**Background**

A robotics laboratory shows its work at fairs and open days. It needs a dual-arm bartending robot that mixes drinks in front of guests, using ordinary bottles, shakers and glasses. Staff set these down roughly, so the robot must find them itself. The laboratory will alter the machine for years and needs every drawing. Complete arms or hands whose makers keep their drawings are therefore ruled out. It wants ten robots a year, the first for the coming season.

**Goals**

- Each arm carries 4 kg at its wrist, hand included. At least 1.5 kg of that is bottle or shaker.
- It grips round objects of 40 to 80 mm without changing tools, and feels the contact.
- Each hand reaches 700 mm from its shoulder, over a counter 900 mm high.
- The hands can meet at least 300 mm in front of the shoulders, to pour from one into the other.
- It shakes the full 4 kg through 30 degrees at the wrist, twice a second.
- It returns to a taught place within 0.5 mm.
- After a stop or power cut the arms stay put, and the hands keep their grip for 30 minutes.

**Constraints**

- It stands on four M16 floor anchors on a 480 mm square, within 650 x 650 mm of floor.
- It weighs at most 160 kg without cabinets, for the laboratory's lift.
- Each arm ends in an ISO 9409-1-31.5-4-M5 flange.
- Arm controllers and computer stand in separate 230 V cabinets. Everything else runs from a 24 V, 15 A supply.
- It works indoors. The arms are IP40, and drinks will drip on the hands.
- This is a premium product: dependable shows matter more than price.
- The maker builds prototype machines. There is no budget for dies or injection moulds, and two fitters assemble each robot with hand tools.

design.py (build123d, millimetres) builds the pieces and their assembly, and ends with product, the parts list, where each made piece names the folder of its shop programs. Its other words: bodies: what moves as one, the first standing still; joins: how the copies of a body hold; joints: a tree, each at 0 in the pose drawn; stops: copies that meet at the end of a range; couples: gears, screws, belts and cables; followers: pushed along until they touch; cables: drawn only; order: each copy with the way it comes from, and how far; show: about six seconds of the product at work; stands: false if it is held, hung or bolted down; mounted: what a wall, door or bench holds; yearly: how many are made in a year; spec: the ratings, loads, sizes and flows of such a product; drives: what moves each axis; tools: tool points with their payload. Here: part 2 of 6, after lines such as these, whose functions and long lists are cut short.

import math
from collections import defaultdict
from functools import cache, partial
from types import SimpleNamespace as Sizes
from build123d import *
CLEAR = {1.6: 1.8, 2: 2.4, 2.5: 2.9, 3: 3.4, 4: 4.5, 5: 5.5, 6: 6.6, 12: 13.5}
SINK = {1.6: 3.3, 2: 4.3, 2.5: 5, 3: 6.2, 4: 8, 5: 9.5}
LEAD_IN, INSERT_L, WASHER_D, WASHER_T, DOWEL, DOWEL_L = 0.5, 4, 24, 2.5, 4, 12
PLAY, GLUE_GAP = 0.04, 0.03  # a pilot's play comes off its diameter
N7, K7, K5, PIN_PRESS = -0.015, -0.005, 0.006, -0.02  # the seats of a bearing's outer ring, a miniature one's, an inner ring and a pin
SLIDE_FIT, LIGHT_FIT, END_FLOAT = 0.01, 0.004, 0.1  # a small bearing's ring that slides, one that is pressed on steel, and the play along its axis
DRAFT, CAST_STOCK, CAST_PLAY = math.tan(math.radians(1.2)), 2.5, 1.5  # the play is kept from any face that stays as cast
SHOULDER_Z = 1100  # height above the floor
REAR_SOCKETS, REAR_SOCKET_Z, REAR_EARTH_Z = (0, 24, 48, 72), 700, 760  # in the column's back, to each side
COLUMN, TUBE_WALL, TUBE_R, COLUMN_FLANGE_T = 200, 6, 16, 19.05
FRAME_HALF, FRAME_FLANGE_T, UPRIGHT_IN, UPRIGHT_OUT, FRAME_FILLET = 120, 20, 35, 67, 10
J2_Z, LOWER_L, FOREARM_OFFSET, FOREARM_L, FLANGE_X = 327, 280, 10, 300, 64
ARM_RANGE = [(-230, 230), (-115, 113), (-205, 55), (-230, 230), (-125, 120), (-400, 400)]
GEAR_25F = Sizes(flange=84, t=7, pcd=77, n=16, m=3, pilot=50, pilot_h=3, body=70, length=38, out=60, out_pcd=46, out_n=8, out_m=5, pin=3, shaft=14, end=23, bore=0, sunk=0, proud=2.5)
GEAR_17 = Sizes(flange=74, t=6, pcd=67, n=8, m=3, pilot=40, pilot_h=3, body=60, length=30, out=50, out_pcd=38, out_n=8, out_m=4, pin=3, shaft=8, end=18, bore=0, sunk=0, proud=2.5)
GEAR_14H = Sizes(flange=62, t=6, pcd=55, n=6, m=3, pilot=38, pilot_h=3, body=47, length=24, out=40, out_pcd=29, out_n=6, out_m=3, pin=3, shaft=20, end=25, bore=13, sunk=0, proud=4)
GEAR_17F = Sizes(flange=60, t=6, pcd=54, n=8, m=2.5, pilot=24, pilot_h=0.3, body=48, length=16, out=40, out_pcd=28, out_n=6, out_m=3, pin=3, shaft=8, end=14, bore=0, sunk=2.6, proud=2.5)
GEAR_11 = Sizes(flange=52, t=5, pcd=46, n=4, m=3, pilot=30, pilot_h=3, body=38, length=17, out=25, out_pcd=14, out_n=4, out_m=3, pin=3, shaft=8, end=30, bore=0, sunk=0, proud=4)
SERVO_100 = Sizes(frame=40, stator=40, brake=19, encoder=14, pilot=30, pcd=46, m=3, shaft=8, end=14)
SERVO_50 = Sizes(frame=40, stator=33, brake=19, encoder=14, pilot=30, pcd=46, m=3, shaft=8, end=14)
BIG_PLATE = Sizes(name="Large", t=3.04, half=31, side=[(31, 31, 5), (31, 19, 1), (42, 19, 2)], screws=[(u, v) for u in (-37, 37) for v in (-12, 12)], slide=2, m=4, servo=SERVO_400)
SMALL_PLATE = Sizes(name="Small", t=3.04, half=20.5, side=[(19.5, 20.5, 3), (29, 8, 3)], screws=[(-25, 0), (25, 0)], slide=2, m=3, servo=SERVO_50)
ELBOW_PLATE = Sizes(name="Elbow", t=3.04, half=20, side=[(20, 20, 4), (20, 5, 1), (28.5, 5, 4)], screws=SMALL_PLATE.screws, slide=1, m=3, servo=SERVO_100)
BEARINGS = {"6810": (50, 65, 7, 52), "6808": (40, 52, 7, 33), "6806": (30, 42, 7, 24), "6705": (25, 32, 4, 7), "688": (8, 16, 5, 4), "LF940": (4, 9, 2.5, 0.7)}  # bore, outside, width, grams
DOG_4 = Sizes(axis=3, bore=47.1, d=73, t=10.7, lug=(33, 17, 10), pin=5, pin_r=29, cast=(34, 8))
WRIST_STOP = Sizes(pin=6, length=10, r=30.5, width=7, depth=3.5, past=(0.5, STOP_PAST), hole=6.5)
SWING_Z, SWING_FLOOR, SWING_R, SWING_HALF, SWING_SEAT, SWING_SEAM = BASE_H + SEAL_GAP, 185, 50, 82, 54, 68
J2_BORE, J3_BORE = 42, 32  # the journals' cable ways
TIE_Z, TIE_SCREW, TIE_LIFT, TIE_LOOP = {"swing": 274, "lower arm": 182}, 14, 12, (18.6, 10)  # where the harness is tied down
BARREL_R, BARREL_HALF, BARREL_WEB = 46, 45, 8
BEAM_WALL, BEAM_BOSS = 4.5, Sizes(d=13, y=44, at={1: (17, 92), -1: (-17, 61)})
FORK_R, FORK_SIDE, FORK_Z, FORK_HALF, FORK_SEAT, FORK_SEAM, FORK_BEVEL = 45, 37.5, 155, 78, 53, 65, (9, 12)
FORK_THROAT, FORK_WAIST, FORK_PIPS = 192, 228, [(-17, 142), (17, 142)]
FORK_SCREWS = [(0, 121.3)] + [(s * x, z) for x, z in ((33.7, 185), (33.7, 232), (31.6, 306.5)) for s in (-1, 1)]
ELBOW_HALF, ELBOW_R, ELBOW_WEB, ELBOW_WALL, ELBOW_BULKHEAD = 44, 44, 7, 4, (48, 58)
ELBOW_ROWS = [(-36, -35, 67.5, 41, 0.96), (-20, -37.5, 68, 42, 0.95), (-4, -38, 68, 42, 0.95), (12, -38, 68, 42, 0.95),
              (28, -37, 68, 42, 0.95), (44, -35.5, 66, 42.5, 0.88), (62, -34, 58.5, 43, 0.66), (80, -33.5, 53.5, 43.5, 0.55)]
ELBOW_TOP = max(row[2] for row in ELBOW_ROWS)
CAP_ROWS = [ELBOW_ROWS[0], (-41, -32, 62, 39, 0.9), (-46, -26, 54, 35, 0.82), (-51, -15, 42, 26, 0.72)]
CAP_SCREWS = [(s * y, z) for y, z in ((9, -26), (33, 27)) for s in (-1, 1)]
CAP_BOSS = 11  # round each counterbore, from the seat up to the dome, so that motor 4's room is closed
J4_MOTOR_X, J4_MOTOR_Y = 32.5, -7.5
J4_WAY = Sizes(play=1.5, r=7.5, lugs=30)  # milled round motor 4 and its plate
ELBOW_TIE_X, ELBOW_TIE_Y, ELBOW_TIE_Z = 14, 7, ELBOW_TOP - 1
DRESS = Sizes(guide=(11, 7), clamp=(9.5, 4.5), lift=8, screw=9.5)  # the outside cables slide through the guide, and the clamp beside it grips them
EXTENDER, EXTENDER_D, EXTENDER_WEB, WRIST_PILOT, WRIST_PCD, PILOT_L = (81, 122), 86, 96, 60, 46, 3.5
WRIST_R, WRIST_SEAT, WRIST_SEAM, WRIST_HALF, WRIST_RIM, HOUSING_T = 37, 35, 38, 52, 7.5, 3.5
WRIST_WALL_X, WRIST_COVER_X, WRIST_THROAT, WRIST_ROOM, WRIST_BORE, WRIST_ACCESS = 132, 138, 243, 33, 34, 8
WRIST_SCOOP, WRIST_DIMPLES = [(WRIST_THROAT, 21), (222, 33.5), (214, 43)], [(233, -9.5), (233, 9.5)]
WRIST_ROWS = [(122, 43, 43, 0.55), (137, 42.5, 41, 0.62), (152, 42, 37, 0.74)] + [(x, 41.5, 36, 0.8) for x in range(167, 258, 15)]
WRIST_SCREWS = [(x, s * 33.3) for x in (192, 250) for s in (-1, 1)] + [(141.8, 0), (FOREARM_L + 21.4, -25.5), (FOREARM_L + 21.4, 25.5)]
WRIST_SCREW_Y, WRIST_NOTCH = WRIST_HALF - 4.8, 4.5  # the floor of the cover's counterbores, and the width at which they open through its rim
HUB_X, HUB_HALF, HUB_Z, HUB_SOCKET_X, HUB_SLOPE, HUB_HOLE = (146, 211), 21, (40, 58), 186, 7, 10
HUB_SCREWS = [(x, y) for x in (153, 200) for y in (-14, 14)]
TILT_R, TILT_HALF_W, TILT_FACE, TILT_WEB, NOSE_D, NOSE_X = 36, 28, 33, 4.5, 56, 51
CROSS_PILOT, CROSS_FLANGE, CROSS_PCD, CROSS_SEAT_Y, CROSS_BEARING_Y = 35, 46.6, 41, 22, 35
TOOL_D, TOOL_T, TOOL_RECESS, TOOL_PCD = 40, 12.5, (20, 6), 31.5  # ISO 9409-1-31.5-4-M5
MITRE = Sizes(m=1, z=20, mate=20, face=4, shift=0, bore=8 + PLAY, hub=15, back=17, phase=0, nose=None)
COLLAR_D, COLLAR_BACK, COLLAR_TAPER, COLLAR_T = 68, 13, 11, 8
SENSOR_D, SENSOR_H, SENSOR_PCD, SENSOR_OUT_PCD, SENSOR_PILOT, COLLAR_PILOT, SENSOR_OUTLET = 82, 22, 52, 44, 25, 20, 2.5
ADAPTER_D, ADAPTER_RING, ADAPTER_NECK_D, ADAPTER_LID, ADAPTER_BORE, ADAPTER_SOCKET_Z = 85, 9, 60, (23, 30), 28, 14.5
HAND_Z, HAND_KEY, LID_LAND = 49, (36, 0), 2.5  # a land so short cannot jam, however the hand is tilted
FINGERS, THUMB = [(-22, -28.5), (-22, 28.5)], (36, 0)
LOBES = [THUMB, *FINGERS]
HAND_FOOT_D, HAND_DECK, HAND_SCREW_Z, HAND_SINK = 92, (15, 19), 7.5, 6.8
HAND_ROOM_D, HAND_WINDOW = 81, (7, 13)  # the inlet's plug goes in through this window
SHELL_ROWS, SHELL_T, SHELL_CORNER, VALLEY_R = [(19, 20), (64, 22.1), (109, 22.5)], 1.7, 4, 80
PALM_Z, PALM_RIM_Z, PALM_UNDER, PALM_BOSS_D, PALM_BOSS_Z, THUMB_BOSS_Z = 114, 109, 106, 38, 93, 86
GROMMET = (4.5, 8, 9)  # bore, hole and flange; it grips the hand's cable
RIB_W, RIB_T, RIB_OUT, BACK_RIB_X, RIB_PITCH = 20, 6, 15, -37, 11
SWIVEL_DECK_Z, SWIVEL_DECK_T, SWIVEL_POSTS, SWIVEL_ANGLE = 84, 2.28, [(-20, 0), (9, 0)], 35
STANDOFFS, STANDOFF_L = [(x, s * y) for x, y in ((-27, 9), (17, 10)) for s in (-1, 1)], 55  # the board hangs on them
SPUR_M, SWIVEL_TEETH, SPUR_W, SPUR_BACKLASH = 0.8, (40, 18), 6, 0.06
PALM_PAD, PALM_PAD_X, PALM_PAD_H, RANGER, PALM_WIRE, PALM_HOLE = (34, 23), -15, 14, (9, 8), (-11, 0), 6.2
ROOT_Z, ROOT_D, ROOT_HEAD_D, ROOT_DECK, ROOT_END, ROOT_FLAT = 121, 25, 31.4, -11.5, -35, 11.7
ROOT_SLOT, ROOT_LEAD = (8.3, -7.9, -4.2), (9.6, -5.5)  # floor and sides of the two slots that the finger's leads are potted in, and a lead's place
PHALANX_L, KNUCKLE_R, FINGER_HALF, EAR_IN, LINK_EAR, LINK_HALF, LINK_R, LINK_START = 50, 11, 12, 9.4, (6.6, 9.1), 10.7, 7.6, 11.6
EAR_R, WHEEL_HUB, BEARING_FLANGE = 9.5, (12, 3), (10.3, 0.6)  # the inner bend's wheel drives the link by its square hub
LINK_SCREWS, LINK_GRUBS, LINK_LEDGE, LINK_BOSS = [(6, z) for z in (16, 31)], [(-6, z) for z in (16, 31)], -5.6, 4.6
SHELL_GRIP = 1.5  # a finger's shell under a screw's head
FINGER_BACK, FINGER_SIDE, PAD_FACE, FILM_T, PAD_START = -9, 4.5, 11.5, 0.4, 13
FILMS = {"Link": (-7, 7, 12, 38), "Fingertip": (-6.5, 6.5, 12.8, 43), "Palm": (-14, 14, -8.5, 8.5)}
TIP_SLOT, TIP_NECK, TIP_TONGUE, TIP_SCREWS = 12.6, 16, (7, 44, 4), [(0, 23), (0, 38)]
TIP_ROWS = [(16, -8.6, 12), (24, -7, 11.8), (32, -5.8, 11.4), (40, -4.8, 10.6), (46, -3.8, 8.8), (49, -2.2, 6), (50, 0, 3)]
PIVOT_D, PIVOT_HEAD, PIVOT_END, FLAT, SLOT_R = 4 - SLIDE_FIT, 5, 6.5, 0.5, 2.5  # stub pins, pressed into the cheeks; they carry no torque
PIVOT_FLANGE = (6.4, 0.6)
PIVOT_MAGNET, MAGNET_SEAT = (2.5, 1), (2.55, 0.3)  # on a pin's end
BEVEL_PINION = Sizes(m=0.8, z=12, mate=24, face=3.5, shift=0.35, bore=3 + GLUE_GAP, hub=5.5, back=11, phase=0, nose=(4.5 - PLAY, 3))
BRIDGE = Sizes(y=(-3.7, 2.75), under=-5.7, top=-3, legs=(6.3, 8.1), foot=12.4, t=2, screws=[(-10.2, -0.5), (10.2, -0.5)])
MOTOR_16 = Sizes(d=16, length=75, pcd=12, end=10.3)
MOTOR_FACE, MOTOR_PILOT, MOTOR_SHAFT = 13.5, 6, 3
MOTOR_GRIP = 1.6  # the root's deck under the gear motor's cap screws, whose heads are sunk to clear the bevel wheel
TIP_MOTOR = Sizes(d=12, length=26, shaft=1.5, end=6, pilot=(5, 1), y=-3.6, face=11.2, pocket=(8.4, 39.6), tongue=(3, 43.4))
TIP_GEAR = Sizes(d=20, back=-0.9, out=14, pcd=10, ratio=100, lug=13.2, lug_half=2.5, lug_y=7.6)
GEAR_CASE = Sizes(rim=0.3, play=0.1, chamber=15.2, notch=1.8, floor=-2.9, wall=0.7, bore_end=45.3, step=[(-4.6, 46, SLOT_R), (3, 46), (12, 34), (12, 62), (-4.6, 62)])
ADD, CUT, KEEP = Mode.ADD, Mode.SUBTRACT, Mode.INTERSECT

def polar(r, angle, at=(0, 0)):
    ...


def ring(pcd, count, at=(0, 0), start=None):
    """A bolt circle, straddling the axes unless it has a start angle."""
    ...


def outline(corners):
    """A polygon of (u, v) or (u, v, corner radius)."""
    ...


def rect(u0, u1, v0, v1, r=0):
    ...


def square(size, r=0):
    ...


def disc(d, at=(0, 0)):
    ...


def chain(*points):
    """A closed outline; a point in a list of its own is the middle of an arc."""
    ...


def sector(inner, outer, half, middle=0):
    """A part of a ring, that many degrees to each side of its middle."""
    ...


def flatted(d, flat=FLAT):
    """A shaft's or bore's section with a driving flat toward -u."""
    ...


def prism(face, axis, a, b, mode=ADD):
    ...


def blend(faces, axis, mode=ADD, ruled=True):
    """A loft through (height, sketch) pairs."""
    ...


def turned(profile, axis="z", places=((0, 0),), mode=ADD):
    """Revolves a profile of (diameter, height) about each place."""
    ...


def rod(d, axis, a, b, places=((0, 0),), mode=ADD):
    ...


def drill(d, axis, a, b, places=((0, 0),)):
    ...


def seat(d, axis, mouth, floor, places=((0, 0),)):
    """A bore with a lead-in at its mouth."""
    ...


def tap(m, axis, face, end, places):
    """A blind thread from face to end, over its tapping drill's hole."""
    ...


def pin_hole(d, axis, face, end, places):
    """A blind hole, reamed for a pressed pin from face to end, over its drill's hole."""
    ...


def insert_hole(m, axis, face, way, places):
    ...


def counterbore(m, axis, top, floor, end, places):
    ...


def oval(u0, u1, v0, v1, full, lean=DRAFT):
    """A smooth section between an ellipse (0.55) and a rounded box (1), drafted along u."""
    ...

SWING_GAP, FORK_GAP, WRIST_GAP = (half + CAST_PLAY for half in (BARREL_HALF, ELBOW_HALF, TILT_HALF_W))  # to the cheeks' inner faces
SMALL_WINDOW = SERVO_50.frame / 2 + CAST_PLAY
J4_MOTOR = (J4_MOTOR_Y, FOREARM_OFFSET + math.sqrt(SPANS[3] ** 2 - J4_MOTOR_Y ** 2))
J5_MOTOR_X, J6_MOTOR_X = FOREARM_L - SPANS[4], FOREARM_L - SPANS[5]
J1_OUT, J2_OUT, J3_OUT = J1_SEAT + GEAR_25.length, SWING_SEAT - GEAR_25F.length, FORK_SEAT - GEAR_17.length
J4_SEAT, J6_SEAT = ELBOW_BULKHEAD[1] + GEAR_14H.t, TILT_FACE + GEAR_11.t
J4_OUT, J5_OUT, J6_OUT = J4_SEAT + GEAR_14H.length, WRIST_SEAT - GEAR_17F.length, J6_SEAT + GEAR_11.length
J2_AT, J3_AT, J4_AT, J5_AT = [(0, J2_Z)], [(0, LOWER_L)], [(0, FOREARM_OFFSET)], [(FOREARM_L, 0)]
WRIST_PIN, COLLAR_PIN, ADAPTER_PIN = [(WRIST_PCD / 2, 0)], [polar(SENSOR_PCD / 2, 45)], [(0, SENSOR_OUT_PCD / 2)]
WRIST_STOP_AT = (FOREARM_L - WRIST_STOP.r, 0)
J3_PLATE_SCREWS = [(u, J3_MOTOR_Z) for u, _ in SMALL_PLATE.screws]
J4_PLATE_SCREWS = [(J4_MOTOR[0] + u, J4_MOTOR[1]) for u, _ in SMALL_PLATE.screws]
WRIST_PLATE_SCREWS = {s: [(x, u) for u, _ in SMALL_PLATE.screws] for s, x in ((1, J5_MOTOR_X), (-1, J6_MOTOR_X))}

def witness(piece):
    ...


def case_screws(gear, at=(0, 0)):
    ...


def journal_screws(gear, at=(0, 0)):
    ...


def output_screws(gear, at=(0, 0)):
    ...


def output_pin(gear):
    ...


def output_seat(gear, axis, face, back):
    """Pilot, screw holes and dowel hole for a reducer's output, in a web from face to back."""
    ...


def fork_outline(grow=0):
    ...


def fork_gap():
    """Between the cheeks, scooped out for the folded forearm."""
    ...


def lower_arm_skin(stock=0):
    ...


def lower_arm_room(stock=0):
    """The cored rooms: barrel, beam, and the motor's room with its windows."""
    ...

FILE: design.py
@cache
def make_lower_arm():
    back = J2_OUT - BARREL_WEB
    with BuildPart() as arm:
        add(lower_arm_skin())
        add(lower_arm_room(2), mode=CUT)
        prism(fork_gap(), "y", -FORK_GAP, FORK_GAP, CUT)
        drill(GEAR_25F.body + 4, "y", J2_OUT + 2, J2_OUT + 5)
        output_seat(GEAR_25F, "y", J2_OUT, back)
        drill(56, "y", back - 3, back)
        drill(20, "y", back, J2_OUT)
        seat(BEARINGS["6810"][1] + N7, "y", -BARREL_HALF, -BARREL_HALF + 7.5)
        drill(61, "y", -BARREL_HALF, -BARREL_HALF + 10)
        for s in (-1, 1):
            prism(fork_outline(-7.5), "y", s * FORK_SEAT, s * FORK_SEAM, CUT)
            seat(GEAR_17.body, "y", s * FORK_SEAT, s * FORK_GAP, J3_AT)
            drill(GEAR_17.m, "y", s * FORK_SEAT, s * FORK_GAP, (case_screws if s > 0 else journal_screws)(GEAR_17, *J3_AT))
            tap(3, "y", s * FORK_SEAM, s * (FORK_SEAM - 8.5), FORK_SCREWS)
            drill(4, "y", s * BEAM_BOSS.y, s * (BEAM_BOSS.y - 10), [BEAM_BOSS.at[s]])
        drill(SMALL_PLATE.m, "y", FORK_SEAT, FORK_GAP, J3_PLATE_SCREWS)
        drill(3, "y", -FORK_SEAT, -FORK_GAP, [(TIE_SCREW, TIE_Z["lower arm"])])
    return arm.part


@cache
def make_lower_arm_cover():
    with BuildPart() as cover:
        blend([(FORK_SEAM, fork_outline()), (FORK_HALF - FORK_BEVEL[1] + 2, fork_outline(-0.1)), (FORK_HALF, fork_outline(-FORK_BEVEL[0]))], "y")
        blend([(FORK_SEAM, fork_outline(-7.5)), (FORK_HALF - 2.5, fork_outline(-10.5))], "y", CUT)
        turned([(0, FORK_HALF), (9, FORK_HALF), (7.5, FORK_HALF + 2), (0, FORK_HALF + 2)], "y", FORK_PIPS)
        counterbore(3, "y", FORK_HALF, FORK_SEAM + 3, FORK_SEAM, FORK_SCREWS)
    return cover.part


def elbow_sections(rows, wall=0):
    return [(x, oval(wall - b, b - wall, z0 + wall, z1 - wall, full)) for x, z0, z1, b, full in rows]


def elbow_barrel(half):
    return turned([(0, -half), (2 * ELBOW_R, -half), (2 * (ELBOW_R + DRAFT * ELBOW_HALF), 0), (2 * ELBOW_R, half), (0, half)], "y")


@cache
def elbow_skin(stock=0):
    with BuildPart() as skin:
        elbow_barrel(ELBOW_HALF + stock)
        prism(square(4 * ELBOW_R), "x", ELBOW_ROWS[0][0], -2 * ELBOW_R, CUT)
        blend(elbow_sections(ELBOW_ROWS), "x", ruled=False)
    return skin.part


@cache
def elbow_room(stock=0):
    """The cored rooms: motor 4's room with its posts and bosses, and the recesses for reducers 3 and 4."""
    back, front = ELBOW_ROWS[0][0], ELBOW_ROWS[-1][0]
    with BuildPart() as room:
        blend(elbow_sections([(back - 4, *ELBOW_ROWS[0][1:]), *ELBOW_ROWS[1:5], (ELBOW_BULKHEAD[0], -34, 64, 42.5, 0.86)], ELBOW_WALL), "x", ruled=False)
        rod(GEAR_17.body + 10, "y", J3_OUT - ELBOW_WEB - stock, ELBOW_HALF, mode=CUT)
        rod(62, "y", -ELBOW_HALF, -ELBOW_HALF + 9, mode=CUT)
        for y, z in CAP_SCREWS:
            boss = rect(y - math.copysign(4.5, y), y + math.copysign(16, y), z - 4.5, z + 4.5, 4) if z > 0 else rect(y - 4.5, y + 4.5, z - 16, z + 4.5, 4)
            prism(boss, "x", back - 5, back + 14, CUT)
        for y, z in J4_PLATE_SCREWS:
            prism(rect(y - math.copysign(4.5, y), y + math.copysign(24, y), z - 5, z + 5, 4), "x", J4_MOTOR_X + ELBOW_PLATE.t - stock, ELBOW_BULKHEAD[1], CUT)
        rod(GEAR_17.body + 3, "y", J3_OUT + 2 + stock, ELBOW_HALF + 4)
        rod(GEAR_14H.flange + 14, "x", ELBOW_BULKHEAD[1] + stock, front + 4, J4_AT)
        prism(Pos(0, FOREARM_OFFSET) * sector(DOG_4.cast[0], GEAR_14H.flange / 2 + 9, DOG_4.cast[1], 90), "x", ELBOW_BULKHEAD[1], front - 4, CUT)
    return room.part


def motor_4_way():
    """Milled from the cap's seat down to the posts, so that motor 4 and its plate go in and slide their whole way, wherever the core has shifted."""
    half, r = SERVO_100.frame / 2 + J4_WAY.play, J4_WAY.r
    tall = half + ELBOW_PLATE.slide
    return Pos(*J4_MOTOR) * (rect(-half, half, -tall, tall, r) + rect(-J4_WAY.lugs, J4_WAY.lugs, -r, r, r)).face()


@cache
def make_elbow_housing():
    back, post = J3_OUT - ELBOW_WEB, J4_MOTOR_X + ELBOW_PLATE.t
    with BuildPart() as elbow:
        add(elbow_skin())
        add(elbow_room(1.5), mode=CUT)
        drill(GEAR_17.body + 2, "y", J3_OUT + 2, J3_OUT + 5)
        output_seat(GEAR_17, "y", J3_OUT, back)
        drill(47, "y", back - 2, back)
        drill(16, "y", back, J3_OUT)
        seat(BEARINGS["6808"][1] + N7, "y", -ELBOW_HALF, -ELBOW_HALF + 7.5)
        drill(48, "y", -ELBOW_HALF, -ELBOW_HALF + 10)
        drill(GEAR_14H.flange + 4, "x", ELBOW_BULKHEAD[1], ELBOW_BULKHEAD[1] + 2, J4_AT)
        seat(GEAR_14H.pilot, "x", ELBOW_BULKHEAD[1], ELBOW_BULKHEAD[0] - 1, J4_AT)
        tap(GEAR_14H.m, "x", ELBOW_BULKHEAD[1], ELBOW_BULKHEAD[1] - 7, case_screws(GEAR_14H, *J4_AT))
        prism(motor_4_way(), "x", ELBOW_ROWS[0][0], post, CUT)
        tap(ELBOW_PLATE.m, "x", post, post + 7, J4_PLATE_SCREWS)
        prism(rect(ELBOW_TIE_X - 5, ELBOW_TIE_X + 5, -ELBOW_HALF, ELBOW_HALF), "z", ELBOW_TIE_Z, ELBOW_TOP + 1, CUT)
        drill(3, "z", ELBOW_TIE_Z, ELBOW_TOP - 2 * ELBOW_WALL, [(ELBOW_TIE_X, s * (ELBOW_TIE_Y + DRESS.screw)) for s in (-1, 1)])
        tap(3, "x", ELBOW_ROWS[0][0], ELBOW_ROWS[0][0] + 8.5, CAP_SCREWS)
    return elbow.part


@cache
def make_elbow_cap():
    face, crown = CAP_ROWS[0][0], CAP_ROWS[-1][0]
    with BuildPart() as room:
        blend(elbow_sections([(x + 0.8 * k, *row) for k, (x, *row) in enumerate(CAP_ROWS)], 3.5), "x", ruled=False)
        rod(CAP_BOSS, "x", face, crown, CAP_SCREWS, CUT)
    with BuildPart() as cap:
        elbow_barrel(ELBOW_HALF)
        prism(square(4 * ELBOW_R), "x", face, 2 * ELBOW_R, CUT)
        blend(elbow_sections(CAP_ROWS), "x", ruled=False)
        add(room.part, mode=CUT)
        counterbore(3, "x", crown, face - 3, face, CAP_SCREWS)
    return cap.part


@cache
def make_extender():
    (back, front), pilot = EXTENDER, WRIST_PILOT - 2 * PLAY
    floor, nose = J4_OUT - PILOT_L, front + PILOT_L - 0.2
    with BuildPart() as extender:
        turned([(20, J4_OUT), (GEAR_14H.out, J4_OUT), (GEAR_14H.out, floor + LEAD_IN), (GEAR_14H.out + 1, floor), (72, floor), (72, back), (EXTENDER_D - 2, back), (EXTENDER_D, back + 1),
                (EXTENDER_D, front - LEAD_IN), (EXTENDER_D - 1, front), (pilot, front), (pilot, nose - LEAD_IN), (pilot - 1, nose), (36, nose), (36, EXTENDER_WEB), (20, EXTENDER_WEB)])
        drill(CLEAR[GEAR_14H.out_m], "z", J4_OUT, EXTENDER_WEB, output_screws(GEAR_14H))
        drill(GEAR_14H.pin + 0.02, "z", J4_OUT, EXTENDER_WEB, output_pin(GEAR_14H))
        tap(4, "z", nose, front - 8, ring(WRIST_PCD, 4))
        pin_hole(DOWEL, "z", nose, nose - 8, WRIST_PIN)
        pin_hole(DOG_4.pin, "z", floor, floor + 10, [(0, DOG_4.pin_r)])
        for s in (-1, 1):
            prism(rect(-8, 8, back + 9, front - 7, 5), "y", s * (EXTENDER_D / 2 - 2), s * EXTENDER_D, CUT)
            drill(SINK[4], "x", s * EXTENDER_D, s * (EXTENDER_D / 2 - 5), [(0, back + 16)])
            tap(4, "x", s * (EXTENDER_D / 2 - 5), s * (EXTENDER_D / 2 - 13), [(0, back + 16)])
    return extender.part


def wrist_outline(grow=0):
    r, back, tip = WRIST_R + grow, WRIST_COVER_X - grow, FOREARM_L + WRIST_R + grow
    return outline([(back, -r, r - 7), (tip, -r, r), (tip, r, r), (back, r, r - 7)])


def wrist_pocket():
    return (wrist_outline(-WRIST_RIM) + disc(GEAR_17F.flange + 0.6, *J5_AT)).face()


@cache
def wrist_skin(stock=0):
    seam = WRIST_SEAM + stock
    with BuildPart() as skin:
        blend([(x, oval(-b, b, -a, a, full)) for x, a, b, full in WRIST_ROWS], "x", ruled=False)
        blend([(-seam, wrist_outline()), (0, wrist_outline(DRAFT * WRIST_SEAM)), (seam, wrist_outline())], "y")
    return skin.part


def wrist_gap(wall=0):
    """Between the cheeks, scooped out for the collar and the force sensor at full bend."""
    side = [(x - wall, z - wall * 0.56) for x, z in WRIST_SCOOP]
    side += [(side[-1][0], 50), (FOREARM_L + 50, 50)]
    return outline(side + [(x, -z) for x, z in side[::-1]])


def wrist_window():
    return rect(J6_MOTOR_X - SMALL_WINDOW - 1, J5_MOTOR_X + SMALL_WINDOW + 0.5, -SMALL_WINDOW, SMALL_WINDOW, 4)


@cache
def wrist_room(stock=0):
    """The cored room of motors 5 and 6, with a window in each side."""
    with BuildPart() as room:
        prism(rect(-WRIST_GAP, WRIST_GAP, -WRIST_ROOM, WRIST_ROOM, 14), "x", WRIST_WALL_X + stock, WRIST_THROAT)
        prism(wrist_gap(4), "y", -WRIST_SEAM, WRIST_SEAM, CUT)
        prism(wrist_window(), "y", -WRIST_SEAM, WRIST_SEAM)
    return room.part


@cache
def make_wrist_fork():
    back = EXTENDER[1]
    with BuildPart() as fork:
        add(wrist_skin())
        add(wrist_room(2), mode=CUT)
        prism(wrist_gap(), "y", -WRIST_GAP, WRIST_GAP, CUT)
        for s in (-1, 1):
            prism(rect(WRIST_COVER_X - 0.5, FOREARM_L, -50, 50), "y", s * WRIST_SEAM, s * 50, CUT)
            prism(wrist_pocket(), "y", s * WRIST_SEAT, s * WRIST_SEAM, CUT)
            seat(GEAR_17F.body, "y", s * WRIST_SEAT, s * WRIST_GAP, J5_AT)
            drill(GEAR_17F.m, "y", s * WRIST_SEAT, s * WRIST_GAP, (case_screws if s > 0 else journal_screws)(GEAR_17F, *J5_AT))
            drill(WRIST_STOP.pin + PIN_PRESS, "y", s * WRIST_SEAT, s * WRIST_GAP, [WRIST_STOP_AT])
            drill(SMALL_PLATE.m, "y", s * WRIST_SEAT, s * (WRIST_GAP - 5), WRIST_PLATE_SCREWS[s])
            tap(3, "y", s * WRIST_SEAM, s * (WRIST_SEAM - 5.6), WRIST_SCREWS)
        seat(WRIST_PILOT, "x", back, back + PILOT_L)
        drill(DOWEL + 0.02, "x", back, WRIST_WALL_X, WRIST_PIN)
        drill(WRIST_BORE, "x", back, WRIST_WALL_X)
        drill(WRIST_PCD + 9, "x", WRIST_WALL_X, WRIST_WALL_X + 3)
        drill(CLEAR[4], "x", back, WRIST_WALL_X, ring(WRIST_PCD, 4))
        drill(WRIST_ACCESS, "x", WRIST_THROAT - 8, WRIST_THROAT, ring(WRIST_PCD, 4))
        prism(rect(HUB_X[0] - 1, WRIST_THROAT, -40, 40), "z", HUB_Z[0], 50, CUT)
        drill(3, "z", HUB_Z[0], WRIST_ROOM - 1, HUB_SCREWS)
        drill(HUB_HOLE, "z", HUB_Z[0], WRIST_ROOM - 1, [(HUB_SOCKET_X, 0)])
        witness("Wrist fork")
    return fork.part


@cache
def make_wrist_cover():
    with BuildPart() as cover:
        blend([(WRIST_SEAM, wrist_outline()), (WRIST_HALF - 2.5, wrist_outline(-0.4)), (WRIST_HALF, wrist_outline(-2.9))], "y")
        prism(wrist_outline(-WRIST_RIM), "y", WRIST_SEAM, WRIST_HALF - 2.3, CUT)
        prism(wrist_pocket(), "y", WRIST_SEAM, WRIST_SEAT + GEAR_17F.t + 0.5, CUT)
        drill(SINK[3], "y", WRIST_HALF, WRIST_HALF - 1, WRIST_DIMPLES)
        counterbore(3, "y", WRIST_HALF, WRIST_SCREW_Y, WRIST_SEAM, WRIST_SCREWS)
        for at in map(Vector, WRIST_SCREWS):
            rim, _ = wrist_outline().outer_wire().closest_points(at)
            prism(Plane(at, rim - at, (0, 0, 1)) * rect(0, WRIST_RIM, -WRIST_NOTCH / 2, WRIST_NOTCH / 2), "y", WRIST_SCREW_Y, WRIST_HALF, CUT)
    return cover.part


@cache
def make_process_hub():
    def plan(less, slope):
        return rect(HUB_X[0] + less, HUB_X[1] - slope, less - HUB_HALF, HUB_HALF - less, 7)

    low, high = HUB_Z
    with BuildPart() as hub:
        blend([(low, plan(0, 0)), (high - 4, plan(0.5, HUB_SLOPE / 2)), (high, plan(4, HUB_SLOPE + 1))], "z")
        prism(rect(HUB_X[0] + 12, HUB_SOCKET_X + 10, 4 - HUB_HALF, HUB_HALF - 4, 8), "z", low, high - 3, CUT)
        counterbore(3, "z", high, low + 11, low, HUB_SCREWS)
        drill(12.3, "z", high - 3, high, [(HUB_SOCKET_X, 0)])
    return hub.part


def stop_groove():
    """The way of a cheek's stop pin round the tilt housing's back."""
    r, half, (low, high), (under, over) = WRIST_STOP.r, WRIST_STOP.width / 2, ARM_RANGE[4], WRIST_STOP.past
    play = math.degrees((half - WRIST_STOP.pin / 2) / r)
    a, b = 180 + low - under + play, 180 + high + over - play
    return chain(polar(r + half, a), [(-r - half, 0)], polar(r + half, b), [polar(half, b + 90, polar(r, b))],
                 polar(r - half, b), [(half - r, 0)], polar(r - half, a), [polar(half, a - 90, polar(r, a))])


@cache
def make_tilt_housing():
    half, back, reach = TILT_HALF_W, J5_OUT - TILT_WEB, NOSE_D / 2
    with BuildPart() as tilt:
        prism(chain((TILT_FACE, -reach), (TILT_FACE, reach), polar(TILT_R, 77), [(-TILT_R, 0)], polar(TILT_R, -77)), "y", -half, half)
        drill(GEAR_17F.body + 1.5, "y", half, J5_OUT + 2)
        output_seat(GEAR_17F, "y", J5_OUT, back)
        drill(CROSS_FLANGE + 0.4, "y", -half, -CROSS_SEAT_Y)
        seat(CROSS_PILOT, "y", -CROSS_SEAT_Y, back)
        tap(2.5, "y", -CROSS_SEAT_Y, -CROSS_SEAT_Y + 6, ring(CROSS_PCD, 4))
        seat(GEAR_11.pilot, "x", TILT_FACE, TILT_FACE - 4)
        drill(24, "x", TILT_FACE, 10)
        tap(GEAR_11.m, "x", TILT_FACE, TILT_FACE - 7, case_screws(GEAR_11))
        for s in (-1, 1):
            prism(stop_groove(), "y", s * half, s * (half - WRIST_STOP.depth), CUT)
        drill(WRIST_STOP.hole, "y", -half, half, [(-WRIST_STOP.r, 0)])
        witness("Tilt housing")
    return tilt.part


@cache
def make_nose_cap():
    with BuildPart() as cap:
        turned([(GEAR_11.flange + 0.1, TILT_FACE + 0.3), (NOSE_D, TILT_FACE + 0.3), (NOSE_D, NOSE_X - 1.5), (NOSE_D - 3, NOSE_X), (GEAR_11.body + 0.2, NOSE_X), (GEAR_11.body + 0.2, J6_SEAT), (GEAR_11.flange + 0.1, J6_SEAT)])
        counterbore(GEAR_11.m, "z", NOSE_X, J6_SEAT + 9.5, J6_SEAT, case_screws(GEAR_11))
        witness("Nose cap")
    return cap.part


@cache
def make_tool_flange():
    """ISO 9409-1-31.5-4-M5; its face is at z = 0."""
    d, depth = TOOL_RECESS
    face = J6_OUT - FLANGE_X
    with BuildPart() as flange:
        turned([(0, face), (GEAR_11.out, face), (GEAR_11.out, -TOOL_T + 0.3), (GEAR_11.out + 0.6, -TOOL_T), (TOOL_D - 1, -TOOL_T), (TOOL_D, -TOOL_T + 0.5), (TOOL_D, -0.5), (TOOL_D - 1, 0), (d + 1, 0), (d, -0.5), (d, -depth), (0, -depth)])
        drill(CLEAR[GEAR_11.out_m], "z", face, 0, output_screws(GEAR_11))
        drill(GEAR_11.pin + 0.02, "z", face, 0, output_pin(GEAR_11))
        drill(5, "z", 0, -TOOL_T, ring(TOOL_PCD, 4))
        drill(5.02, "z", 0, -TOOL_T, [(TOOL_PCD / 2, 0)])
    return flange.part


def journal(gear, wall, bearing, bore):
    """A hollow stub in the cheek opposite a reducer; the cables pass through it."""
    pilot, shoulder = gear.body - PLAY, -wall - CAST_PLAY
    with BuildPart() as stub:
        turned([(bore + 3, 4), (gear.flange - 1, 4), (gear.flange, 3.5), (gear.flange, 0), (pilot, 0), (pilot, 1.5 - wall), (pilot - 1, 1 - wall), (bearing + 4, 1 - wall), (bearing + 4, shoulder),
                (bearing + K5, shoulder), (bearing + K5, shoulder - 6.5), (bearing - 1, shoulder - 7), (bore + 2, shoulder - 7), (bore, shoulder - 6), (bore, 2.5)])
        drill(CLEAR[gear.m], "z", 0, 4, journal_screws(gear))
    return stub.part


@cache
def make_shoulder_journal():
    return journal(GEAR_25F, SWING_SEAT - SWING_GAP, BEARINGS["6810"][0], J2_BORE)


@cache
def make_elbow_journal():
    return journal(GEAR_17, FORK_SEAT - FORK_GAP, BEARINGS["6808"][0], J3_BORE)


@cache
def make_wrist_journal():
    """Turns with the tilt housing in bearing 6806, and carries the cross shaft in two bearings 688; z from the wrist centre.

    Their outer rings slide in: the inner bearing takes the mitre gear's thrust on its shoulder, and the other floats."""
    y, pilot, shoulder = CROSS_SEAT_Y, CROSS_PILOT - PLAY, WRIST_GAP
    outside, inside = BEARINGS["6806"][0] + K5, BEARINGS["688"][1] + SLIDE_FIT
    with BuildPart() as stub:
        turned([(16.6, y - 3), (pilot - 1, y - 3), (pilot, y - 2.5), (pilot, y), (CROSS_FLANGE, y), (CROSS_FLANGE, y + 3), (34, y + 3), (34, shoulder), (outside, shoulder), (outside, 39.5), (29, 40),
                (16.6, 40), (inside, 39.7), (inside, CROSS_BEARING_Y - END_FLOAT), (13.5, CROSS_BEARING_Y - END_FLOAT), (13.5, y + 2), (inside, y + 2), (inside, y - 2.7)])
        drill(CLEAR[2.5], "z", y, y + 3, ring(CROSS_PCD, 4))
    return stub.part


@cache
def make_bearing_housing():
    """Holds bearing 6806 against a shoulder, in the cheek opposite reducer 5; screws in its two tapped holes draw it off. z from the wrist centre."""
    gear, (_, outside, width, _) = GEAR_17F, BEARINGS["6806"]
    pilot, bore, top = gear.body - PLAY, outside + N7, WRIST_SEAT + HOUSING_T
    with BuildPart() as housing:
        turned([(bore + 1, WRIST_GAP), (pilot - 1, WRIST_GAP), (pilot, WRIST_GAP + LEAD_IN), (pilot, WRIST_SEAT), (gear.flange, WRIST_SEAT), (gear.flange, top),
                (outside - 3, top), (outside - 3, WRIST_GAP + width), (bore, WRIST_GAP + width), (bore, WRIST_GAP + LEAD_IN)])
        drill(CLEAR[gear.m], "z", WRIST_SEAT, top, journal_screws(gear))
        drill(3, "z", WRIST_SEAT, top, ring(gear.pcd, 2, start=67.5))
    return housing.part


@cache
def make_cross_shaft():
    start, end, d = 7, WRIST_SEAT + SERVO_50.end, BEARINGS["688"][0] + LIGHT_FIT
    with BuildPart() as shaft:
        turned([(0, start), (7.4, start), (d, start + 0.3), (d, MITRE.back), (10, MITRE.back), (10, CROSS_SEAT_Y - 3), (d, CROSS_SEAT_Y - 3), (d, end - 0.3), (7.4, end), (0, end)])
        for a, b in ((start, MITRE.back), (40.5, end)):
            prism(rect(-6, FLAT - 4, -6, 6), "z", a, b, CUT)
    return shaft.part


def servo_screws(plate):
    """Motor 4 has no screw in the corner where the elbow's cast roof comes down."""
    return [(u, v) for u, v in ring(plate.servo.pcd, 4) if plate is not ELBOW_PLATE or not u < 0 < v]


def motor_plate(plate):
    servo, side = plate.servo, [(u, -v, r) for u, v, r in plate.side] + plate.side[::-1]
    with BuildPart() as sheet:
        prism(outline(side + [(-u, -v, r) for u, v, r in side]), "z", 0, plate.t)
        drill(servo.pilot + 0.2, "z", 0, plate.t)
        drill(CLEAR[servo.m], "z", 0, plate.t, servo_screws(plate))
        r = CLEAR[plate.m] / 2
        for u, v in plate.screws:  # slots to tension the belt
            prism(rect(u - r, u + r, v - r - plate.slide, v + r + plate.slide, r), "z", 0, plate.t, CUT)
    return sheet.part


@cache
def make_large_motor_plate():
    return motor_plate(BIG_PLATE)


@cache
def make_small_motor_plate():
    return motor_plate(SMALL_PLATE)


@cache
def make_elbow_motor_plate():
    return motor_plate(ELBOW_PLATE)


# ================================================================ sensor stack and hand
@cache
def make_sensor_collar():
    """Sits on the tool flange; its skirt tapers to pass the wrist's cheeks."""
    pilot, bore, top = COLLAR_PILOT - PLAY, NOSE_D + 2, COLLAR_T + 2.8
    with BuildPart() as collar:
        turned([(12, -2.5), (pilot - 1, -2.5), (pilot, -2), (pilot, 0), (bore, 0), (bore, -COLLAR_BACK), (bore + 2, -COLLAR_BACK), (COLLAR_D, COLLAR_TAPER - COLLAR_BACK), (COLLAR_D, COLLAR_T - 0.5), (COLLAR_D - 1, COLLAR_T),
                (pilot, COLLAR_T), (pilot, top - LEAD_IN), (pilot - 1, top), (13, top), (12, top - LEAD_IN)])
        counterbore(5, "z", COLLAR_T, 2.8, 0, ring(TOOL_PCD, 4))
        drill(5 + PIN_PRESS, "z", 0, COLLAR_T, [(TOOL_PCD / 2, 0)])
        drill(4, "z", COLLAR_T, 0, ring(SENSOR_PCD, 4, start=0))
        drill(DOWEL + PIN_PRESS, "z", COLLAR_T, 0, COLLAR_PIN)
        witness("Sensor collar")
    return collar.part


@cache
def make_hand_adapter():
    """Its bore holds the slack of the hand's cable, so that the hand can be lifted off and unplugged."""
    pilot, (low, high), lid = SENSOR_PILOT - PLAY, ADAPTER_LID, ADAPTER_D - PLAY
    land = (low + high - LID_LAND) / 2
    with BuildPart() as adapter:
        turned([(16, -2.8), (pilot - 1, -2.8), (pilot, LEAD_IN - 2.8), (pilot, 0), (ADAPTER_D - 1, 0), (ADAPTER_D, 0.5), (ADAPTER_D, ADAPTER_RING - 4), (ADAPTER_D - 8, ADAPTER_RING), (ADAPTER_NECK_D, ADAPTER_RING),
                (ADAPTER_NECK_D, low), (lid - 0.5, low), (lid - 0.5, land), (lid, land), (lid, land + LID_LAND), (lid - 2, high), (ADAPTER_BORE + 1, high), (ADAPTER_BORE, high - 0.5), (ADAPTER_BORE, 5), (16, 5)])
        pin_hole(DOWEL, "z", 0, 8, ADAPTER_PIN)
        drill(DOWEL + PIN_PRESS, "z", high, low, [HAND_KEY])
        counterbore(4, "z", high, 6, 0, ring(SENSOR_OUT_PCD, 4))
        drill(GROMMET[1], "x", 0, ADAPTER_NECK_D, [(0, ADAPTER_SOCKET_Z)])
        for angle in (60, 180, 300):
            with Locations(Rot(0, 0, angle)):
                tap(3, "x", ADAPTER_D / 2, ADAPTER_D / 2 - 8, [(0, (low + high) / 2)])
    return adapter.part


def valley(s, along, out):
    """A point by the valley between the thumb and the finger on side s: along toward the thumb, and outward."""
    finger = Vector(FINGERS[0][0], s * FINGERS[1][1])
    way = (Vector(THUMB) - finger).normalized()
    p = (finger + Vector(THUMB)) / 2 + way * along + Vector(-way.Y, way.X) * s * out
    return p.X, p.Y


def trefoil(r):
    """The hand's section: three lobes of radius r, a flat back and two shallow valleys."""
    (x, y), half = FINGERS[1], math.dist(THUMB, FINGERS[1]) / 2
    far, share = math.sqrt((VALLEY_R + r) ** 2 - half ** 2), r / (VALLEY_R + r)
    touch = {s: [valley(s, k * half * (1 - share), far * share) for k in (1, -1)] for s in (-1, 1)}
    return chain(touch[-1][0], [(THUMB[0] + r, 0)], touch[1][0], [valley(1, 0, far - VALLEY_R)], touch[1][1], [polar(r, 135, (x, y))], (x - r, y),
                 (x - r, -y), [polar(r, 225, (x, -y))], touch[-1][1], [valley(-1, 0, far - VALLEY_R)])

RIB_SCREWS = [valley(s, k * RIB_PITCH / 2, RIB_OUT - RIB_T / 2) for s in (-1, 1) for k in (-1, 1)] + [(BACK_RIB_X, k * RIB_PITCH / 2) for k in (-1, 1)]
SHELL_SCREWS = {k: [valley(s, k * 13.4, 14.2) for s in (-1, 1)] for k in (-1, 1)}
SWIVEL_MOTORS = [polar(SPUR_M * sum(SWIVEL_TEETH) / 2, math.copysign(SWIVEL_ANGLE, -y), (x, y)) for x, y in FINGERS]


@cache
def make_hand_foot():
    under, top = HAND_DECK
    with BuildPart() as foot:
        rod(HAND_FOOT_D, "z", 0, top)
        prism(trefoil(SHELL_ROWS[0][1]), "z", under, top)
        rod(2 * (SHELL_ROWS[0][1] - SHELL_T) - 0.5, "z", top, top + 1.5, LOBES)
        seat(ADAPTER_D, "z", 0, HAND_SCREW_Z + 3.5)
        drill(HAND_ROOM_D, "z", 0, under)
        prism(rect(-HAND_WINDOW[0], HAND_WINDOW[0], -HAND_WINDOW[1], HAND_WINDOW[1], 4), "z", under, top, CUT)
        drill(CLEAR[3], "z", under, top, RIB_SCREWS)
        drill(DOWEL + 0.1, "z", under, top + 1.5, [HAND_KEY])
        for angle in (60, 180, 300):
            with Locations(Rot(0, 0, angle)):
                drill(CLEAR[3], "x", HAND_FOOT_D, ADAPTER_D / 2 - 1, [(0, HAND_SCREW_Z)])
                turned([(0, HAND_FOOT_D / 2), (HAND_SINK, HAND_FOOT_D / 2), (0, (HAND_FOOT_D - HAND_SINK) / 2)], "x", [(0, HAND_SCREW_Z)], CUT)
    return foot.part


@cache
def make_hand_rib():
    length = PALM_UNDER - HAND_DECK[1]
    with BuildPart() as rib:
        prism(rect(-RIB_T / 2, RIB_T / 2, -RIB_W / 2, RIB_W / 2), "z", 0, length)
        for face, end in ((0, 7.5), (length, length - 7.5)):
            tap(3, "z", face, end, [(0, k * RIB_PITCH / 2) for k in (-1, 1)])
    return rib.part


@cache
def make_palm():
    r = SHELL_ROWS[-1][1]
    upper, lower = ROOT_Z - 20, PALM_BOSS_Z + 4
    with BuildPart() as palm:
        prism(trefoil(r), "z", PALM_RIM_Z, PALM_Z)
        prism(trefoil(r - SHELL_T - 0.3), "z", PALM_UNDER, PALM_RIM_Z)
        rod(PALM_BOSS_D, "z", PALM_BOSS_Z, PALM_UNDER, FINGERS)
        rod(PALM_BOSS_D - 5, "z", THUMB_BOSS_Z, PALM_UNDER, [THUMB])
        rod(8, "z", SWIVEL_DECK_Z, PALM_UNDER, SWIVEL_POSTS)
        seat(BEARINGS["6705"][1] + N7, "z", PALM_Z, upper, FINGERS)
        seat(BEARINGS["6705"][1] + N7, "z", PALM_BOSS_Z, lower, FINGERS)
        drill(29.5, "z", lower, upper, FINGERS)
        seat(ROOT_HEAD_D + 0.6, "z", PALM_Z, ROOT_Z - 15, [THUMB])
        drill(ROOT_D + 3, "z", PALM_Z, ROOT_Z - 16.2, [THUMB])
        seat(ROOT_D + 0.03, "z", ROOT_Z - 16.2, THUMB_BOSS_Z, [THUMB])
        drill(3, "x", THUMB[0], THUMB[0] + PALM_BOSS_D / 2, [(0, THUMB_BOSS_Z + 3.5)])
        counterbore(3, "z", PALM_Z, PALM_Z - 3.5, PALM_UNDER, RIB_SCREWS)
        counterbore(2, "z", PALM_Z, PALM_Z - 2.2, PALM_UNDER, SHELL_SCREWS[1] + SHELL_SCREWS[-1])
        tap(3, "z", SWIVEL_DECK_Z, SWIVEL_DECK_Z + 7.5, SWIVEL_POSTS)
        drill(PALM_HOLE, "z", PALM_Z, PALM_UNDER, [PALM_WIRE, RANGER])
    return palm.part


def hand_shell(end):
    """The white shell over the thumb's lobe (1) or over the fingers' lobes (-1)."""
    edge, low, high = end * (RIB_W / 2 + 0.3), HAND_DECK[1] + 0.2, PALM_RIM_Z - 0.2
    keep = outline([valley(1, edge, 30), valley(1, edge, 0), valley(-1, edge, 0), valley(-1, edge, 30), (end * 70, -70), (end * 70, 70)])
    with BuildPart() as shell:
        blend([(z, trefoil(r)) for z, r in SHELL_ROWS], "z", ruled=False)
        blend([(z, trefoil(r - SHELL_T)) for z, r in SHELL_ROWS], "z", CUT, ruled=False)
        rod(6.4, "z", PALM_UNDER - 9, PALM_UNDER, SHELL_SCREWS[end])
        prism(keep, "z", low, high, KEEP)
        for s in (-1, 1):
            start, along, out = (Vector(valley(s, *p)) for p in ((edge, 8), (edge + end, 8), (edge, 9)))
            side = Plane(start, along - start, (along - start).cross(Vector(0, 0, 1)))
            for corner in (rect(-1, SHELL_CORNER, low - 1, high + 1) - rect(0, 3 * SHELL_CORNER, low, high, SHELL_CORNER)).faces():
                extrude(side * corner, amount=20, dir=out - start, mode=CUT)
        insert_hole(2, "z", PALM_UNDER, -1, SHELL_SCREWS[end])
    return shell.part


@cache
def make_thumb_shell():
    return hand_shell(1)


@cache
def make_back_shell():
    return hand_shell(-1)


def motor_screws(motor, at=(0, 0), start=0):
    return ring(motor.pcd, 2, at, start)


@cache
def make_swivel_deck():
    corners = [(-31.5, -13.5, 4), (-13, -13.5, 3), (-10, -24.5, 4), (5, -24.5, 4), (7, -14.5, 3), (21.5, -14.5, 4)]
    with BuildPart() as deck:
        prism(outline(corners + [(x, -y, r) for x, y, r in corners[::-1]]), "z", 0, SWIVEL_DECK_T)
        drill(CLEAR[3], "z", 0, SWIVEL_DECK_T, SWIVEL_POSTS + STANDOFFS)
        drill(PALM_HOLE, "z", 0, SWIVEL_DECK_T, [PALM_WIRE, RANGER])
        drill(MOTOR_PILOT + 0.4, "z", 0, SWIVEL_DECK_T, SWIVEL_MOTORS)
        drill(CLEAR[1.6], "z", 0, SWIVEL_DECK_T, [p for at in SWIVEL_MOTORS for p in motor_screws(MOTOR_16, at, 90)])
    return deck.part


def teeth(m, count, flank, phase=0):
    """A gear's outline; flank gives (radius, half angle) from root to tip."""
    edges, step = [], 360 / count
    for k in range(count):
        middle = (k + phase) * step
        up, down = ([polar(r, middle + s * half) for r, half in flank] for s in (-1, 1))
        edges += [Edge.make_line(up[0], up[1]), Edge.make_three_point_arc(*up[1:]), Edge.make_line(up[-1], down[-1]), Edge.make_three_point_arc(*down[:0:-1]),
                  Edge.make_line(down[1], down[0]), Edge.make_line(down[0], polar(flank[0][0], middle + step - flank[0][1]))]
    return Face(Wire(edges))


def involute(m, count, shift=0, backlash=SPUR_BACKLASH):
    """Root, start, middle and tip of a 20 degree flank, as (radius, half angle)."""
    pressure, r = math.radians(20), m * count / 2
    base, root, tip = r * math.cos(pressure), r + m * (shift - 1.25), r + m * (shift + 1)
    at_pitch = (m * (math.pi / 2 + 2 * shift * math.tan(pressure)) - backlash) / (2 * r) + math.tan(pressure) - pressure
    start = max(base, root + 0.2 * m)
    flank = [(q, math.degrees(at_pitch - math.tan(math.acos(base / q)) + math.acos(base / q))) for q in (start, 0.55 * start + 0.45 * tip, tip)]
    return [(root, flank[0][1] + math.degrees(0.1 * m / r)), *flank]


@cache
def make_swivel_wheel():
    with BuildPart() as wheel:
        prism(teeth(SPUR_M, SWIVEL_TEETH[0], involute(SPUR_M, SWIVEL_TEETH[0])), "z", 0, SPUR_W)
        rod(ROOT_D + 2.5, "z", SPUR_W, SPUR_W + 0.5)
        prism(flatted(ROOT_D + GLUE_GAP, ROOT_D / 2 - ROOT_FLAT), "z", 0, SPUR_W + 0.5, CUT)
        drill(3, "x", 0, -ROOT_D, [(0, SPUR_W / 2)])  # for a set screw, on the side that never meshes
    return wheel.part


@cache
def make_swivel_pinion():
    with BuildPart() as pinion:
        prism(teeth(SPUR_M, SWIVEL_TEETH[1], involute(SPUR_M, SWIVEL_TEETH[1])), "z", 0, SPUR_W)
        prism(flatted(MOTOR_SHAFT + GLUE_GAP), "z", 0, SPUR_W, CUT)
    return pinion.part


@cache
def make_finger_root():
    """A sleeve for the inner bend's motor, with the knuckle's cheeks on its head; the pivot is at the origin."""
    r, head, bore = KNUCKLE_R, ROOT_DECK - 3.5, MOTOR_16.d + 0.1
    with BuildPart() as root:
        prism(chain((-r, ROOT_DECK), (r, ROOT_DECK), (r, 0), [(0, r)], (-r, 0)), "y", -FINGER_HALF, FINGER_HALF)
        prism(square(4 * r), "y", -EAR_IN, EAR_IN, CUT)
        rod(ROOT_HEAD_D, "z", ROOT_DECK, r, mode=KEEP)
        turned([(MOTOR_PILOT, ROOT_DECK), (ROOT_HEAD_D, ROOT_DECK), (ROOT_HEAD_D, head), (ROOT_D + 2.5, head), (ROOT_D + 2.5, head - 1), (ROOT_D, head - 1), (ROOT_D, ROOT_END + 0.4), (ROOT_D - 0.8, ROOT_END),
                (bore + 0.8, ROOT_END), (bore, ROOT_END + 0.4), (bore, -MOTOR_FACE), (MOTOR_PILOT, -MOTOR_FACE)])
        prism(rect(-ROOT_D, -ROOT_FLAT, -r, r), "z", ROOT_END, PALM_BOSS_Z - ROOT_Z + 0.2, CUT)
        drill(PIVOT_HEAD + PIN_PRESS, "y", -FINGER_HALF, FINGER_HALF)
        counterbore(1.6, "z", ROOT_DECK, MOTOR_GRIP - MOTOR_FACE, -MOTOR_FACE, motor_screws(MOTOR_16, start=90))
        tap(2, "z", ROOT_DECK, ROOT_DECK - 4, BRIDGE.screws)
        for s in (-1, 1):
            prism(rect(s * ROOT_SLOT[0], s * ROOT_D, *ROOT_SLOT[1:]), "z", ROOT_END, ROOT_DECK, CUT)
    return root.part


@cache
def make_pinion_bridge():
    """Takes two thirds of the tooth force off the gear motor's shaft; the pinion's nose centres it before its screws are tightened."""
    (inside, outside), foot = BRIDGE.legs, ROOT_DECK + BRIDGE.t
    half = [(inside, BRIDGE.under, 1.7), (inside, ROOT_DECK), (BRIDGE.foot, ROOT_DECK), (BRIDGE.foot, foot), (outside, foot), (outside, BRIDGE.top)]
    with BuildPart() as bridge:
        prism(outline(half + [(-c[0], *c[1:]) for c in half[::-1]]), "y", *BRIDGE.y)
        drill(BEVEL_PINION.nose[0] + PLAY, "z", BRIDGE.top, BRIDGE.under)
        drill(CLEAR[2], "z", foot, ROOT_DECK, BRIDGE.screws)
    return bridge.part


def link_outline():
    """The link from the side: a bar between the inner ears and the outer knuckle's barrel."""
    face = (rect(-LINK_R, LINK_R, 0, PHALANX_L) + disc(2 * EAR_R) + disc(2 * KNUCKLE_R, (0, PHALANX_L))).face()
    return face.fillet_2d(3, [v for v in face.vertices() if abs(abs(v.X) - LINK_R) < 1e-3])


def tip_motor_pocket():
    half = (TIP_MOTOR.d + GLUE_GAP) / 2
    return rect(-half, half, *TIP_MOTOR.pocket, 2.4)


def tip_pinion_way():
    """A notch in the ear, which the pinion passes as its motor goes in."""
    half, end = TIP_MOTOR.tongue
    return rect(-half, half, TIP_MOTOR.pocket[1] - 5, end, 2.4)


def tip_lug(play=0):
    half = TIP_GEAR.lug_half - play
    return rect(-half, half, TIP_GEAR.d / 2 - 3.5, TIP_GEAR.lug + half, half - 0.1)


def flanged_seat(axis, face, places=((0, 0),)):
    """For a bearing LF940, whose flange lies flush in the face."""
    (_, outside, width, _), (flange, t), way = BEARINGS["LF940"], BEARING_FLANGE, -math.copysign(1, face)
    drill(outside + K7, axis, face, face + way * width, places)
    drill(flange + 0.2, axis, face, face + way * t, places)


@cache
def make_finger_link():
    """The inner pivot is at the origin."""
    r, end, knuckle = KNUCKLE_R, PHALANX_L - LINK_START, (0, PHALANX_L)
    with BuildPart() as link:
        prism(link_outline(), "y", -LINK_EAR[1], LINK_EAR[1])
        prism(rect(-LINK_R, LINK_R, -LINK_HALF, LINK_HALF), "z", LINK_START, end)
        prism(rect(-LINK_EAR[0], LINK_EAR[0], -2 * r, LINK_START, SLOT_R), "x", -r, r, CUT)
        prism(rect(-LINK_EAR[0], GEAR_CASE.rim, PHALANX_L - TIP_MOTOR.face - SLOT_R, PHALANX_L + 2 * r, SLOT_R), "x", -r, r, CUT)
        prism(tip_motor_pocket(), "y", -LINK_HALF, TIP_MOTOR.y + TIP_MOTOR.d / 2, CUT)
        prism(tip_pinion_way(), "y", -LINK_HALF, -LINK_EAR[0], CUT)
        prism(square(*WHEEL_HUB), "y", *LINK_EAR, CUT)
        flanged_seat("y", -LINK_EAR[1], [(0, 0), knuckle])
        seat(TIP_GEAR.d + 0.02, "y", LINK_EAR[1], GEAR_CASE.rim, [knuckle])
        prism(Pos(*knuckle) * Rot(0, 0, 180) * tip_lug(), "y", LINK_HALF, TIP_GEAR.lug_y, CUT)
        tap(1.6, "y", TIP_GEAR.lug_y, TIP_GEAR.lug_y - 3.2, [(0, PHALANX_L - TIP_GEAR.lug)])
        drill(LINK_BOSS + 0.3, "x", -LINK_R, LINK_LEDGE, LINK_SCREWS)
        tap(1.6, "x", LINK_LEDGE, LINK_LEDGE + 4.2, LINK_SCREWS)
        drill(2, "x", -LINK_R, 0, LINK_GRUBS)
    return link.part


def gear_chamber():
    """The wheel's room, with a notch over the pinion's hub."""
    half = GEAR_CASE.notch
    return (disc(GEAR_CASE.chamber, (0, PHALANX_L)) + rect(-half, half, PHALANX_L - TIP_GEAR.d / 2 - 0.3, PHALANX_L, half)).face()


@cache
def make_gear_case():
    """The outer knuckle's barrel, which shuts the bevel pair in with its grease; the link's inner pivot is at the origin.

    It is centred on the reducer's back and takes the motor's pilot and face, which sets the mesh; it stands clear of both ears. The angle sensor and the fingertip's lead lie in a step outside its wall."""
    case, face = GEAR_CASE, PHALANX_L - TIP_MOTOR.face
    with BuildPart() as barrel:
        prism(link_outline(), "y", case.play - LINK_EAR[0], case.rim - case.play)
        prism(square(4 * KNUCKLE_R), "z", -KNUCKLE_R, face, CUT)
        drill(TIP_GEAR.d + 0.02, "y", case.rim, TIP_GEAR.back, [(0, PHALANX_L)])
        prism(gear_chamber(), "y", case.rim, case.floor, CUT)
        drill(TIP_MOTOR.pilot[0], "z", face, case.bore_end, [(0, TIP_MOTOR.y)])
        prism(outline(case.step), "y", -LINK_EAR[0], case.floor - case.wall, CUT)
    return barrel.part


@cache
def make_link_shell():
    ends, wide = (LINK_START + 0.2, PHALANX_L - LINK_START - 0.2), LINK_HALF + 0.15
    with BuildPart() as shell:
        prism(outline([(FINGER_BACK, -FINGER_HALF, 2), (FINGER_SIDE, -FINGER_HALF), (FINGER_SIDE, FINGER_HALF), (FINGER_BACK, FINGER_HALF, 2)]), "z", *ends)
        prism(rect(-LINK_R - 0.15, FINGER_SIDE, -wide, wide), "z", *ends, CUT)
        rod(LINK_BOSS, "x", FINGER_BACK, LINK_LEDGE, LINK_SCREWS)
        counterbore(1.6, "x", FINGER_BACK, LINK_LEDGE - SHELL_GRIP, LINK_LEDGE, LINK_SCREWS)
        drill(CLEAR[2], "x", FINGER_BACK, -LINK_R, LINK_GRUBS)
    return shell.part


def tongue(play=0):
    """The fingertip's tongue from the side, with its root fillet."""
    back, end = FINGER_SIDE - TIP_TONGUE[2], TIP_TONGUE[1] + play
    return outline([(FINGER_SIDE, TIP_NECK - 1), (FINGER_SIDE, end), (back, end), (back, TIP_NECK + play, SLOT_R), (back - 4, TIP_NECK + play), (back - 4, TIP_NECK - 1)])


@cache
def make_fingertip_fork():
    r, (half, _, t) = KNUCKLE_R, TIP_TONGUE
    with BuildPart() as fork:
        prism(chain((FINGER_SIDE, TIP_NECK), (TIP_ROWS[0][1], TIP_NECK), polar(r, 171), [(0, -r)], polar(r, 20), (FINGER_SIDE, LINK_START)), "y", -FINGER_HALF, FINGER_HALF)
        prism(rect(-EAR_IN, EAR_IN, -2 * r, TIP_SLOT, SLOT_R), "x", -r, r, CUT)
        prism(tongue(), "y", -half, half)
        drill(PIVOT_HEAD + PIN_PRESS, "y", -FINGER_HALF, FINGER_HALF)
        counterbore(1.6, "y", FINGER_HALF, FINGER_HALF - 1.5, EAR_IN, ring(TIP_GEAR.pcd, 3, start=90))
        drill(1.6, "x", FINGER_SIDE - t, FINGER_SIDE, TIP_SCREWS)
    return fork.part


@cache
def make_fingertip_shell():
    half, _, t = TIP_TONGUE
    with BuildPart() as shell:
        blend([(z, oval(back, 2 * FINGER_SIDE - back, -b, b, 0.85, 0)) for z, back, b in TIP_ROWS], "z", ruled=False)
        prism(rect(-20, FINGER_SIDE - 0.1, -20, 20), "z", TIP_NECK + 0.2, PHALANX_L + 1, KEEP)
        prism(tongue(0.15), "y", -half - 0.15, half + 0.15, CUT)
        counterbore(1.6, "x", -12, FINGER_SIDE - t - SHELL_GRIP, FINGER_SIDE, TIP_SCREWS)
    return shell.part


@cache
def make_pivot_pin():
    """Its flange stops on the cheek and its shank slides in the bearing, so no press force reaches the balls; z from the finger's middle.

    Its end centres a magnet, which may stand at any angle, and a screw in its head draws it out."""
    shoulder, (flange, t), (recess, depth) = LINK_EAR[1] + END_FLOAT / 2, PIVOT_FLANGE, MAGNET_SEAT
    top = FINGER_HALF + t
    with BuildPart() as pin:
        turned([(0, PIVOT_END), (PIVOT_D - 0.4, PIVOT_END), (PIVOT_D, PIVOT_END + 0.2), (PIVOT_D, shoulder), (PIVOT_HEAD - 0.4, shoulder), (PIVOT_HEAD, shoulder + 0.2),
                (PIVOT_HEAD, FINGER_HALF), (flange, FINGER_HALF), (flange, top), (0, top)])
        drill(recess, "z", PIVOT_END, PIVOT_END + depth)
        tap(2, "z", top, top - 3, [(0, 0)])
    return pin.part


def film(name):
    return plate(rect(*FILMS[name], 1), FILM_T)


def pad(name, plan, height, edge):
    """A skin with drafted sides and a rounded crown, moulded over its sensor film."""
    with BuildPart() as skin:
        extrude(plan, amount=height, dir=(0, 0, 1), taper=4)
        fillet(skin.faces().sort_by(Axis.Z)[-1].edges(), edge)
        prism(rect(*FILMS[name], 1), "z", 0, FILM_T, CUT)
    return skin.part


@cache
def make_link_pad():
    return pad("Link", rect(-10, 10, PAD_START, PHALANX_L - PAD_START, 4), PAD_FACE - LINK_R, 2.5)


@cache
def make_fingertip_pad():
    return pad("Fingertip", outline([(-11, PAD_START, 6), (11, PAD_START, 6), (9.5, PHALANX_L - 1, 9), (-9.5, PHALANX_L - 1, 9)]), PAD_FACE - FINGER_SIDE, 4.5)


@cache
def make_palm_pad():
    return pad("Palm", rect(-PALM_PAD[0] / 2, PALM_PAD[0] / 2, -PALM_PAD[1] / 2, PALM_PAD[1] / 2, 6), PALM_PAD_H, 3)


# ================================================================ stand, mast and camera head
def plate(face, t, *holes):
    with BuildPart() as sheet:
        prism(face, "z", 0, t)
        for d, places in holes:
            drill(d, "z", 0, t, places)
    return sheet.part


COLUMN_TOP = SHOULDER_Z - FRAME_HALF - COLUMN_FLANGE_T
SOCKET_ROW = sorted({s * x for x in REAR_SOCKETS for s in (-1, 1)})
